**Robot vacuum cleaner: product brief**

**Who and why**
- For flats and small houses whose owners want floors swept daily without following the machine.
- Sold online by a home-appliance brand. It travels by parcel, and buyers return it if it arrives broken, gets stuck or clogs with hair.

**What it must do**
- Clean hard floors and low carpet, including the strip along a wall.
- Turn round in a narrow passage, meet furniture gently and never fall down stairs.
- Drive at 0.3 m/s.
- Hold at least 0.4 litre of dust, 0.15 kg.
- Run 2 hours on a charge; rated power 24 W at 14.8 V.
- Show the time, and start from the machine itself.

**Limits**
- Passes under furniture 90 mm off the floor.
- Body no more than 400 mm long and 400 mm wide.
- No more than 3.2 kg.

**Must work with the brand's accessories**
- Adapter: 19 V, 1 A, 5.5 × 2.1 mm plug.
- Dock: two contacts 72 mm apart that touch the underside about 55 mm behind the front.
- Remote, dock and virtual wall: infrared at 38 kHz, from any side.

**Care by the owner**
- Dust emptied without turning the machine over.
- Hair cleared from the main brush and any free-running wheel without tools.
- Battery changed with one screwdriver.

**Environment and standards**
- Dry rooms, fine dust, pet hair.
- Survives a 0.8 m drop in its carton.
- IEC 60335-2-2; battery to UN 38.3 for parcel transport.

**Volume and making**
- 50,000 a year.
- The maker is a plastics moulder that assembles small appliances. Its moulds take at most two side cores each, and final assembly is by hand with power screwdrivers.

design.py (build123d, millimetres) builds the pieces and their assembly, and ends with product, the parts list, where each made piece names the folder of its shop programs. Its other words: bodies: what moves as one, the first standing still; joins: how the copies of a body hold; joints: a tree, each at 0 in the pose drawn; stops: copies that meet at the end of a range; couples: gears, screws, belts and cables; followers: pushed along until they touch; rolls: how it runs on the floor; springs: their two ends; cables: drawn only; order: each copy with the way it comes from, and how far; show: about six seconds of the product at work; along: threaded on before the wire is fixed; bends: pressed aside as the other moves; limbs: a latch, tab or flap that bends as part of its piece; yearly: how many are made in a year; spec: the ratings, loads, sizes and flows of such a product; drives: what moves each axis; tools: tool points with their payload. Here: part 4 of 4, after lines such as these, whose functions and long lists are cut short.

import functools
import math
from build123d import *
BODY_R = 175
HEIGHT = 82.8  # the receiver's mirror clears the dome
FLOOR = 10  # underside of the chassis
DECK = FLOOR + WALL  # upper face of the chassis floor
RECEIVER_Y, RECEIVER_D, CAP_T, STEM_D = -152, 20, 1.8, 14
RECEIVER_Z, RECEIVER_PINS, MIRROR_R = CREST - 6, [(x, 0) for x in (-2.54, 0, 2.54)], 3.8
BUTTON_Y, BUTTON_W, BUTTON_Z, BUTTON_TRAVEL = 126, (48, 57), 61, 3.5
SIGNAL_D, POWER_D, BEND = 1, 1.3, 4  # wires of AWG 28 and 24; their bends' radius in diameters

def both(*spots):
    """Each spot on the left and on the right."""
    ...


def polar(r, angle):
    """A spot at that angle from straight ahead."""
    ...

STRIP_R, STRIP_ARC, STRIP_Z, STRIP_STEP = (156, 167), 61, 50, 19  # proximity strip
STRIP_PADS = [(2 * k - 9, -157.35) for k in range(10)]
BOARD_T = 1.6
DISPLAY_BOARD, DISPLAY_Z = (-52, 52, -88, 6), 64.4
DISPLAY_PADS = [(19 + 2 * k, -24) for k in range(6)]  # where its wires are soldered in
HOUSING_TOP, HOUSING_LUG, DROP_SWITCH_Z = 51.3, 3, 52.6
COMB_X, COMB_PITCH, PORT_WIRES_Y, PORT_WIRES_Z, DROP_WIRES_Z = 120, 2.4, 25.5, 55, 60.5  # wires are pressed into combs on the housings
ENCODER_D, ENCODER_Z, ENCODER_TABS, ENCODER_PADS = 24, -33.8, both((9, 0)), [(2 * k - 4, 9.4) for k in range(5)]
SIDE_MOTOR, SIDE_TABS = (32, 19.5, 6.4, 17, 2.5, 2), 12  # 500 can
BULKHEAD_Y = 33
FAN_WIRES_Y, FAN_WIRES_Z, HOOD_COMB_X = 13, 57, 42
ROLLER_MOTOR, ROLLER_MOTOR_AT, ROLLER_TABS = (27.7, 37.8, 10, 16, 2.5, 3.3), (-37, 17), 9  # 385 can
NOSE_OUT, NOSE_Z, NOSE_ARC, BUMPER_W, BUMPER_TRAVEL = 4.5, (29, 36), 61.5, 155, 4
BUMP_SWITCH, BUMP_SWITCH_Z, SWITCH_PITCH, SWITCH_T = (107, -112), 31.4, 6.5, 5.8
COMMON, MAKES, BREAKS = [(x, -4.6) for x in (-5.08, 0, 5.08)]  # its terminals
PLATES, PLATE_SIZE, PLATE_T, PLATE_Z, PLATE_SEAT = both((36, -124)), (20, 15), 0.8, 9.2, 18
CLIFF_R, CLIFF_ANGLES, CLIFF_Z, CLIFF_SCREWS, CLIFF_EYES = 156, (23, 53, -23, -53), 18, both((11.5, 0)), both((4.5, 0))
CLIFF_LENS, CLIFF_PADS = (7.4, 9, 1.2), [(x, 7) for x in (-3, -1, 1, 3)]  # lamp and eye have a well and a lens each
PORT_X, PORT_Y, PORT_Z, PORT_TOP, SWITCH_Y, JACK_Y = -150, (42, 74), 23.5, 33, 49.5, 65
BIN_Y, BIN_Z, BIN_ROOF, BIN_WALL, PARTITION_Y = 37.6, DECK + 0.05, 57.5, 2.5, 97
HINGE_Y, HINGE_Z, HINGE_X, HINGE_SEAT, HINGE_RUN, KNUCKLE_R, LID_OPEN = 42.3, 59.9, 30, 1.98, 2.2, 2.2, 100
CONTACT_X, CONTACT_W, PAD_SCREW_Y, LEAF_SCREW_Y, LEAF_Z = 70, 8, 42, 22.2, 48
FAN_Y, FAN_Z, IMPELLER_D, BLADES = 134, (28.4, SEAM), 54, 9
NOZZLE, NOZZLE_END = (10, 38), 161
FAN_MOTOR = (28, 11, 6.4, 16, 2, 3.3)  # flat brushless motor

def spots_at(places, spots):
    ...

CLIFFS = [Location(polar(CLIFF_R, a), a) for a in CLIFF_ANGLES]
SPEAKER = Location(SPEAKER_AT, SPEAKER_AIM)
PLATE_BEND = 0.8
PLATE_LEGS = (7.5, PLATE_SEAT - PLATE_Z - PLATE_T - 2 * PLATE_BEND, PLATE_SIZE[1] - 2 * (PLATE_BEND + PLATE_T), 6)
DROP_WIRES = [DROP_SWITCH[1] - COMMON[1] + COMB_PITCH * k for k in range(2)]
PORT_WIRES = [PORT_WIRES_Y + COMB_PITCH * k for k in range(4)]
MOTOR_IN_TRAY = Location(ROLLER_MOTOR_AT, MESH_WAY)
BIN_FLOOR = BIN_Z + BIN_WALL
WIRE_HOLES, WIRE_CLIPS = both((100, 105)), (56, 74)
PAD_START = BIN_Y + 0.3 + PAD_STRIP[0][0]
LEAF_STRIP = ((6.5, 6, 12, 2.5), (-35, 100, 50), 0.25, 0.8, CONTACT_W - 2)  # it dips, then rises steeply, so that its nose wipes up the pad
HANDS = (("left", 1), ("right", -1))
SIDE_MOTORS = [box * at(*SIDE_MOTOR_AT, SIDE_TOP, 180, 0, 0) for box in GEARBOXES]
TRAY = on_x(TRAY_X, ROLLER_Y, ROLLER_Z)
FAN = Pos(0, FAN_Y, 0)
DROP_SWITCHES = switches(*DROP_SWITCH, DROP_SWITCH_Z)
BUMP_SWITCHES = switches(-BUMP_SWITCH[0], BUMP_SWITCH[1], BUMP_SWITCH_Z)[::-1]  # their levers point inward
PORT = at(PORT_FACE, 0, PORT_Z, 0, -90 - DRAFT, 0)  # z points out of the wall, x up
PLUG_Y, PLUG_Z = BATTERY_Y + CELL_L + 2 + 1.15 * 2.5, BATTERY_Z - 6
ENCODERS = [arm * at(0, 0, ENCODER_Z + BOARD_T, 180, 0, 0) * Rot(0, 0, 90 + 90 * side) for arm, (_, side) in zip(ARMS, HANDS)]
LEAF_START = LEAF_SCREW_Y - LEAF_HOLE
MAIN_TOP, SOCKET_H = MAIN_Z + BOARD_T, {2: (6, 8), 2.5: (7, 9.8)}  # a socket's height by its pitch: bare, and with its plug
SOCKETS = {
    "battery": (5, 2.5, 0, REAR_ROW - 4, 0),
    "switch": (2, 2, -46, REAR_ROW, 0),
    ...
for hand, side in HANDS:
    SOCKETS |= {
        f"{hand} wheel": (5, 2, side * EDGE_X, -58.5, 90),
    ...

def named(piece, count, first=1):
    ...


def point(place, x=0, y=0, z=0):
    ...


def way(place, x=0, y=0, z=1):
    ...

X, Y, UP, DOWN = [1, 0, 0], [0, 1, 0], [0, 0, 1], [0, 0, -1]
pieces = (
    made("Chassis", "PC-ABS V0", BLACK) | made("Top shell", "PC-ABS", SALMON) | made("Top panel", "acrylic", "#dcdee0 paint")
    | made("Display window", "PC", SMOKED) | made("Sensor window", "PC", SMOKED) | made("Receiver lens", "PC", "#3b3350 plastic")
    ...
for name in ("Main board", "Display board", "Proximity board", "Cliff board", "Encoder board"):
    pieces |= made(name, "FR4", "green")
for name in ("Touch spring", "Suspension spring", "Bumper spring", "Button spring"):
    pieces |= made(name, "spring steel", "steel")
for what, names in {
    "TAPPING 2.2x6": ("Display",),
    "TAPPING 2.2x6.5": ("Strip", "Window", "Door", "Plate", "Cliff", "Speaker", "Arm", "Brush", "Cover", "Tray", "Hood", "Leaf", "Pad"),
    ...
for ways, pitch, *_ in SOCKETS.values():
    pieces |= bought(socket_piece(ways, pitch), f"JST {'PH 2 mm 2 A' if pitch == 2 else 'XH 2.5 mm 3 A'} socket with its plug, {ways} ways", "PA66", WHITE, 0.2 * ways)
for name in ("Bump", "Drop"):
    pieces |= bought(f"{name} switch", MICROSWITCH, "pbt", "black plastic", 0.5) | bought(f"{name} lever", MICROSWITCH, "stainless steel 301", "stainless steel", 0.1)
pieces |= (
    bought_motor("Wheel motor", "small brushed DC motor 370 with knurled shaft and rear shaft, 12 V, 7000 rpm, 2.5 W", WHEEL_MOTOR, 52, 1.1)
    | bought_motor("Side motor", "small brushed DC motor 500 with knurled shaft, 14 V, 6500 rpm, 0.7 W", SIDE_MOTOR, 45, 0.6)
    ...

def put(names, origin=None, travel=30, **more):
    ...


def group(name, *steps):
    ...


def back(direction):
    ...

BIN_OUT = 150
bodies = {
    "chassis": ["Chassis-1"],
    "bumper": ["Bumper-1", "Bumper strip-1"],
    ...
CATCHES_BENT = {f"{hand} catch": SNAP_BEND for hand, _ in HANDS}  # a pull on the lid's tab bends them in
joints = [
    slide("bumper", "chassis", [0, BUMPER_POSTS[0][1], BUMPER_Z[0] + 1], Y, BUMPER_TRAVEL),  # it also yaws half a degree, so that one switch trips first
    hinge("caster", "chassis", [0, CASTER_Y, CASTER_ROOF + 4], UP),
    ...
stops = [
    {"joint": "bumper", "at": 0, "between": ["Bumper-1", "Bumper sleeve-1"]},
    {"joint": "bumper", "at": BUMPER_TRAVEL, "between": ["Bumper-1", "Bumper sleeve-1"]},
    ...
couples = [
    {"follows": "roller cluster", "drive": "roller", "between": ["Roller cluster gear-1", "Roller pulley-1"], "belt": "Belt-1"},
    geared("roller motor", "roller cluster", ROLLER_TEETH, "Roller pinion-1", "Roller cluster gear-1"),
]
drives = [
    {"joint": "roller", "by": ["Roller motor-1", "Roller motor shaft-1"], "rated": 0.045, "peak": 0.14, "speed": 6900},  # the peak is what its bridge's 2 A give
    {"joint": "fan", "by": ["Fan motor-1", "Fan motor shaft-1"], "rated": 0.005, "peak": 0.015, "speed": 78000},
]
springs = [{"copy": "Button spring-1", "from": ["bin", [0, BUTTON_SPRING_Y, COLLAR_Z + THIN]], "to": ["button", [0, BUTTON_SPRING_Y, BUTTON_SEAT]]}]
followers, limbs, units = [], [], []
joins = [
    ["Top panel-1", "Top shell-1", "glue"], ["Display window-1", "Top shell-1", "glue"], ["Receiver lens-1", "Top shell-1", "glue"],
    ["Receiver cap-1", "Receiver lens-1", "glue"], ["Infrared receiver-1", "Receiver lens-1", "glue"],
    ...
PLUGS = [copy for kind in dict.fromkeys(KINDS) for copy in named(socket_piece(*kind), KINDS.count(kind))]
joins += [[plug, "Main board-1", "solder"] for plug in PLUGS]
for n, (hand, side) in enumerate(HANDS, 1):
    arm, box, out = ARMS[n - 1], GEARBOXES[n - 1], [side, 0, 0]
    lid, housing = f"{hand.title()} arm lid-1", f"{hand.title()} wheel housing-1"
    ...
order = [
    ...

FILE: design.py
    group(
        "roller", put("Roller core-1"), put([*named("Roller blade", 2), *named("Bristle strip", 2)], X, 160), put("Drive cap-1", X),
        put("Idle cap-1", back(X)), put("Idle pin-1", back(X)), put("Idle felt-1", back(X)), put("Idle bush-1", back(X)),
    ),
    group("guard", put("Brush guard-1"), put("Scraper-1", DOWN, 15)),
    group("bumper", put("Bumper-1"), put("Bumper strip-1", back(Y), 110)),
    group("main board", put("Main board-1"), put(PLUGS, UP, 15)),
    group("display", put("Display board-1"), put(["Light mask-1", *named("Touch spring", 3)], UP, 15), put("Diffuser-1", UP, 15)),
    group("receiver", put("Receiver lens-1"), put("Infrared receiver-1", DOWN, 15), put("Receiver cap-1", UP, 15)),
    group(
        "top", put("Top shell-1"), put("Top panel-1", UP, 15), put("Display window-1", UP, 15), put("@receiver", UP, 20),
        put("Sensor window-1", DOWN, 40), put(named("Window screw", 4), DOWN), put("Proximity board-1", DOWN), put(named("Strip screw", 4), DOWN),
        put("@display", DOWN, 40), put(named("Display screw", 4), DOWN, 35),
    ),
    group("fan", put("Fan casing-1"), put(["Fan motor-1", "Fan motor shaft-1"], DOWN), put(named("Fan motor screw", 2), UP), put("Impeller-1", UP), put("Fan lid-1", UP)),
    group("filter", put("Filter frame-1"), put("Filter mesh-1", Y, 20), put("Filter pack-1", Y, 20), put("Filter seal-1", Y, 20)),
    group("battery", put("Battery-1"), put("Battery plug-1", Y, 15)),
    group("door", put("Battery door-1"), put(named("Battery pad", 2), UP, 15)),
    group(
        "bin cover", put("Bin cover-1"), put("Button spring-1", UP), put("Release button-1", UP), put(named("Button washer", 2), DOWN),
        put(named("Button screw", 2), DOWN), put("Lid seal-1", UP),
    ),
    group(
        "bin", put("Bin tub-1"), put(["@fan"], UP, 40), put(named("Fan screw", 3), UP), put("Inlet flap-1", UP), put("@bin cover", UP, 40),
        put(named("Bin screw", 4), UP, 40), put("@filter", UP, 60), put("Bin lid-1", UP), put("Hinge pin-1", X, 20), put("Hinge pin-2", back(X), 20),
        put(named("Contact pad", 2), UP), put(named("Pad screw", 2), UP), put("Inlet seal-1", back(Y), 15),
    ),
    put("Chassis-1"),
    put(named("Cliff lens", 8), DOWN, 15), put(named("Cliff board", 4), UP), put(named("Cliff screw", 8), UP),
    put(named("Charging plate", 2), UP, 40), put(named("Plate screw", 2), UP, 40),
    put("Speaker-1", UP, 40), put("Speaker holder-1", UP), put(named("Speaker screw", 2), UP, 40),
    put(["Power switch-1", "Power rocker-1"], way(PORT), 45), put("Charging jack-1", way(PORT), 40), put("Jack nut-1", path=[way(PORT, z=-12), [0, 0, 30]]),
    put("@caster", DOWN, 40), put("Caster clip-1", Y, 8),
    put("@left arm", UP, 50), put("@right arm", UP, 50), put(["Left wheel housing-1", "Right wheel housing-1"], UP, 50), put(named("Housing screw", 6), UP, 45),
    put(named("Suspension spring", 2), UP, 15),
    put(["Drop switch-1", "Drop lever-1"], UP, 20), put(["Drop switch-2", "Drop lever-2"], UP, 20), put(named("Drop screw", 4), UP, 20),
    put("@left gearbox", UP, 40), put("@right gearbox", UP, 40), put(named("Gearbox screw", 4), UP),
    put("@tray", UP, 60), put(named("Tray screw", 2), UP, 55), put("Roller hood-1", UP, 50), put(named("Hood screw", 3), UP, 50),
    put(named("Contact leaf", 2), UP), put(named("Leaf screw", 2), UP),
    put("@bumper", UP, 40), put(named("Bumper sleeve", 2), UP), put(named("Bumper screw", 2), UP), put(named("Bumper spring", 2), UP),
    put(["Bump switch-1", "Bump lever-1"], UP), put(["Bump switch-2", "Bump lever-2"], UP), put(named("Bump screw", 4), UP),
    put("@main board", UP), put(named("Board screw", 4), UP),
    put("@bin", Y, BIN_OUT),
    put("@top", UP, 50), put(named("Body screw", 6), DOWN, 50),
    put("@battery", DOWN, 35), put("@door", DOWN, 15), put(named("Door screw", 2), DOWN, 20),
    put("@roller", path=[[-5.15, 0, 0], [0, 0, -45]]), put("@guard", DOWN, 25),
    put("@left brush", DOWN, 20), put("@right brush", DOWN, 20), put(named("Brush screw", 2), DOWN, 20),
]

FOLD_Z = (51.8, 60)
COLOURS = ("red", "black", "yellow", "white", "blue", "green", "orange", "grey", "brown", "purple")


def wire(d, colour, corners, start="chassis", end="chassis"):
    """A wire through corners that are rounded. Where its ends are on two bodies, it hangs free between its first and last bends."""
    corners = [Vector(corner) for corner in corners]
    ways = [(b - a).normalized() for a, b in zip(corners, corners[1:])]
    marks = [(corners[0], ways[0])]
    for corner, before, after in zip(corners[1:], ways, ways[1:]):
        short = BEND * d * math.tan(math.radians(before.get_angle(after)) / 2)
        marks += [(corner - before * short, before), (corner + after * short, after)]
    held = marks[:-1] if start == end else marks[:3]
    through = [(start, *mark) for mark in held] + [(end, *marks[-1]), (end, corners[-1], ways[-1])]
    return {"d": d, "finish": f"{colour} plastic", "through": [[body, [round(v, 2) for v in spot], [round(v, 3) for v in heading]] for body, spot, heading in through]}


def pins(name):
    """The places of a socket's pins, from pin 1."""
    ways, pitch, x, y, turn = SOCKETS[name]
    return spots_at([Location((x, y), turn)], [((k - (ways - 1) / 2) * pitch, 0) for k in range(ways)])


def loom(name, level, tails, end="chassis", crossed=False):
    """The wires of one plug: each rises to a level, runs there to over the first point of its tail, and follows the tail. Crossed, each lies under the next."""
    ways, pitch = SOCKETS[name][:2]
    d = SIGNAL_D if pitch == 2 else POWER_D
    levels = [level + crossed * k * 1.5 * d for k in range(ways)]
    return [
        wire(d, colour, [(*pin, MAIN_TOP + SOCKET_H[pitch][1]), (*pin, z), *dict.fromkeys([(*tail[0][:2], z), *map(tuple, tail)])], end=end)
        for pin, z, tail, colour in zip(pins(name), levels, tails, COLOURS)
    ]


def onto(place, spots, z):
    """Tails that end straight on these spots."""
    return [[point(place, x, y, z)] for x, y in spots]


def with_slack(name, level, tails):
    """Tails to the top shell. They are folded over the board and sag ahead of it, so that the shell stands on its front edge while they are plugged."""
    low, high = FOLD_Z
    return [[(x, -55, low), (x, -55, high), (x, -106, high), (x, -106, 42), (x, -116, 42), (x, -116, level), (*end[:2], level), end] for (x, _), [end] in zip(pins(name), tails)]


def display_tail(k, x, y):
    """The display's wires are folded over the roller's hood."""
    low, high = FOLD_Z
    row = 18 + 2 * k
    return [(x, row, low), (-30, row, low), (-30, row, high), (x, row, high), (x, y, high), (x, y, DISPLAY_Z)]


def port_tail(k, x, y, z):
    """The wires of the switch and the jack run beside the right wheel and over its housing."""
    lane = 1.5 * k - 103
    return [(lane, 1.5 * k - 20, PORT_WIRES_Z), (lane, PORT_WIRES[k], PORT_WIRES_Z), (x, PORT_WIRES[k], PORT_WIRES_Z), (x, y, PORT_WIRES_Z), (x, y, z)]


# Rails: the battery gives 14.8 V, 6 A at most, on two pins a pole, through the 5 A slow fuse F1 and a transistor that the rocker switch
# turns on (plug "switch"). All drives at their peaks take 5.4 A. The jack (plug "jack") or the plates give 19 V, 1 A to a charger chip,
# which holds 0.8 A and 16.8 V by itself; the controller only allows it, by the pack's thermistor. A step-down converter, fed from either
# side, gives 5 V, 1 A, so that a flat or switched-off robot charges too; a regulator gives 3.3 V, 0.3 A. A watch crystal runs the clock.
# Wheel motors: a bridge DRV8871 each, limited to 0.58 A, pulsed to 12 V and ramped at 1 m/s2, under half of what would lift the nose;
# their Hall sensors, on 3.3 V, go to inputs (plugs "wheel"). Roller motor: a bridge DRV8870, limited to 2 A, with a shunt (plug "roller").
# Brush motors (0.6 A): a low-side switch, a shunt that shows a jam, and a resettable fuse each (plugs "brush"). Fan (0.8 A): a low-side switch.
# Drop and bump switches go to inputs (plugs "drop", "bump"); an open drop switch halts the drives, and the rocker switch cuts them.
# Cliff and proximity sensors, on 3.3 V, go to analogue inputs (plugs "cliff", "proximity"); the receiver, on 3.3 V, to an input. Their lamps
# blink at 1 kHz, and only the difference between lit and dark counts as floor: daylight, a blinded eye or a broken wire stop the robot.
# Display and touch keys: 5 V, 0.2 A and a two-wire bus (plug "display"). Speaker: a bridge amplifier on 5 V (plug "speaker").
PORT_ENDS = [(-134.5, SWITCH_Y - 2, PORT_Z + 5), (-136, SWITCH_Y + 2, PORT_Z), (-137.6, JACK_Y - 1.8, PORT_Z + 2.4), (-139.1, JACK_Y + 1.8, PORT_Z - 2.4)]
SPEAKER_ENDS = onto(SPEAKER, [(-2, 9.6), (2, 9.6)], DECK + 3.2)
LEAF_ENDS = onto(Location(), both((-CONTACT_X, LEAF_START + 0.7)), LEAF_Z + LEAF_STRIP[2])
PLATE_ENDS = onto(Pos(0, (PLATE_SIZE[1] - PLATE_T) / 2), PLATES[::-1], PLATE_Z + PLATE_T + PLATE_BEND + PLATE_LEGS[3])
cables = [
    *loom("battery", 58, [[(x, -22, 58), (x, -22, 42), (x, PLUG_Y, 42), (x, PLUG_Y, PLUG_Z + SOCKET_H[2.5][1])] for x, _ in pins("battery")]),  # its loop lets the pack out
    *loom("switch", PORT_WIRES_Z, [port_tail(k, *PORT_ENDS[k]) for k in (0, 1)]),  # its plug passes the rocker's cut-out
    *loom("jack", PORT_WIRES_Z, [port_tail(k, *PORT_ENDS[k]) for k in (2, 3)]),  # and this one the jack's hole
    *loom("roller", 55, [[(x, y, z + 0.8)] for [(x, y, z)] in onto(TRAY * MOTOR_IN_TRAY, both((ROLLER_TABS, 0)), -ROLLER_MOTOR[1] - 2.4)]),
    *loom("fan", FAN_WIRES_Z, [[(x, FAN_WIRES_Y, FAN_WIRES_Z), (math.copysign(HOOD_COMB_X + 8, end[0]), FAN_WIRES_Y, FAN_WIRES_Z), (*end[:2], FAN_WIRES_Z), end] for (x, _), [end] in zip(pins("fan"), LEAF_ENDS)]),
    *loom("plates", 55, [[(x, -110, 55), (x, -110, 37), (*end[:2], 37), end] for (x, _), [end] in zip(pins("plates"), PLATE_ENDS)]),
    *loom("speaker", 52, [[(pin[0], -36, 26), (x, y, 26), (x, y, z)] for pin, [(x, y, z)] in zip(pins("speaker"), SPEAKER_ENDS)]),
    *loom("display", FOLD_Z[0], [display_tail(k, *spot) for k, spot in enumerate(DISPLAY_PADS)]),
    *loom("proximity", FOLD_Z[0], with_slack("proximity", 57, onto(Location(), STRIP_PADS, STRIP_Z + BOARD_T))),
    *loom("receiver", FOLD_Z[0], with_slack("receiver", 60, onto(Pos(0, RECEIVER_Y), RECEIVER_PINS, RECEIVER_Z - 2))),
]
for n, (hand, side) in enumerate(HANDS):
    hole_x, hole_y = WIRE_HOLES[n]
    roof, low = BIN_ROOF + 0.7, FAN_Z[0] - 6
    cables += [
        *loom(f"{hand} wheel", 54, [[(x - side * 10.2, y, z), (x, y, z)] for [(x, y, z)] in onto(ENCODERS[n], ENCODER_PADS, BOARD_T)], f"{hand} arm", crossed=side > 0),  # pin 1 to pad 1
        *loom(f"{hand} drop", DROP_WIRES_Z, [
            [(side * (COMB_X - 8), row, DROP_WIRES_Z), (side * (COMB_X + 4), row, DROP_WIRES_Z), (x, y, DROP_WIRES_Z), (x, y, DROP_SWITCH_Z + 3.5)]
            for row, [(x, y, _)] in zip(DROP_WIRES, onto(DROP_SWITCHES[n], (COMMON, BREAKS), 0))
        ]),
        *loom(f"{hand} bump", 52, [[(x, y, BUMP_SWITCH_Z + 3.5)] for [(x, y, _)] in onto(BUMP_SWITCHES[n], (COMMON, MAKES), 0)]),
        *loom(f"{hand} inner cliff", 56, onto(CLIFFS[2 * n], CLIFF_PADS, CLIFF_Z + BOARD_T)),
        *loom(f"{hand} outer cliff", 56, onto(CLIFFS[2 * n + 1], CLIFF_PADS, CLIFF_Z + BOARD_T)),
        *loom(f"{hand} brush", 59.6, onto(SIDE_MOTORS[n], both((side * SIDE_TABS, 0)), -SIDE_MOTOR[1] - 3.6)),
        wire(1.1, COLOURS[1 - n], [
            (side * (CONTACT_X + 3), PAD_START - 1, roof + 0.2), (hole_x, PAD_START - 1, roof), (hole_x, WIRE_CLIPS[1] + 6, roof),
            (hole_x, hole_y - 10, roof + 3), (hole_x, hole_y, roof + 3), (hole_x, hole_y, low), (side * 60, hole_y + 4, low), point(FAN, *polar(FAN_MOTOR[0] / 2, side * 65), low),
        ], "bin", "bin"),
    ]

product = {
    "name": "Robot vacuum cleaner",
    "yearly": 50000,
    "pieces": pieces,
    "bodies": bodies,
    "joins": joins,
    "joints": joints,
    "stops": stops,
    "couples": couples,
    "followers": followers,
    "limbs": limbs,
    "drives": drives,
    "springs": springs,
    "bends": [[f"Contact leaf-{n}", f"Contact pad-{n}"] for n in (1, 2)],
    "rolls": {"along": back(Y), "wheels": [["left wheel", "Tyre-1"], ["right wheel", "Tyre-2"], ["caster roller", "Caster roller-1"]]},
    "tools": [{"on": "Bin tub-1", "at": [0, (BIN_Y + PARTITION_Y) / 2, BIN_FLOOR], "payload_kg": 0.15}],
    "cables": cables,
    "order": order,
    "show": [
        {"move": {"roll": 300, "left brush": 900, "right brush": 900, "roller": 2160, "fan": 3600, "flap": 60}, "seconds": 2, "steady": True},
        {"move": {"bumper": BUMPER_TRAVEL}, "seconds": 0.3},
        {"move": {"bumper": 0, "roll": 150, "caster": 180, "left brush": 1440, "right brush": 1440, "roller": 3240, "fan": 5400}, "seconds": 1.2},
        {"move": {"button": BUTTON_TRAVEL, "flap": 0}, "seconds": 0.5},
        {"move": {"bin": BIN_OUT}, "seconds": 1},
        {"move": CATCHES_BENT, "seconds": 0.2},
        {"move": {"bin lid": LID_OPEN}, "seconds": 1},
        {"move": dict.fromkeys(CATCHES_BENT, 0), "seconds": 0.2},
    ],
    "spec": {
        "size": [2 * BODY_R, 2 * BODY_R + NOSE_OUT, HEIGHT], "grams": 2800, "volts": 14.8, "watts": 24, "run_hours": 2,
        "flows": [{"of": "air", "in": [0, BULKHEAD_Y - 5, FLOOR + 1], "out": [sum(NOZZLE) / 2, NOZZLE_END + 4, sum(FAN_Z) / 2 + 1], "open": {"flap": 75}}],
    },
}
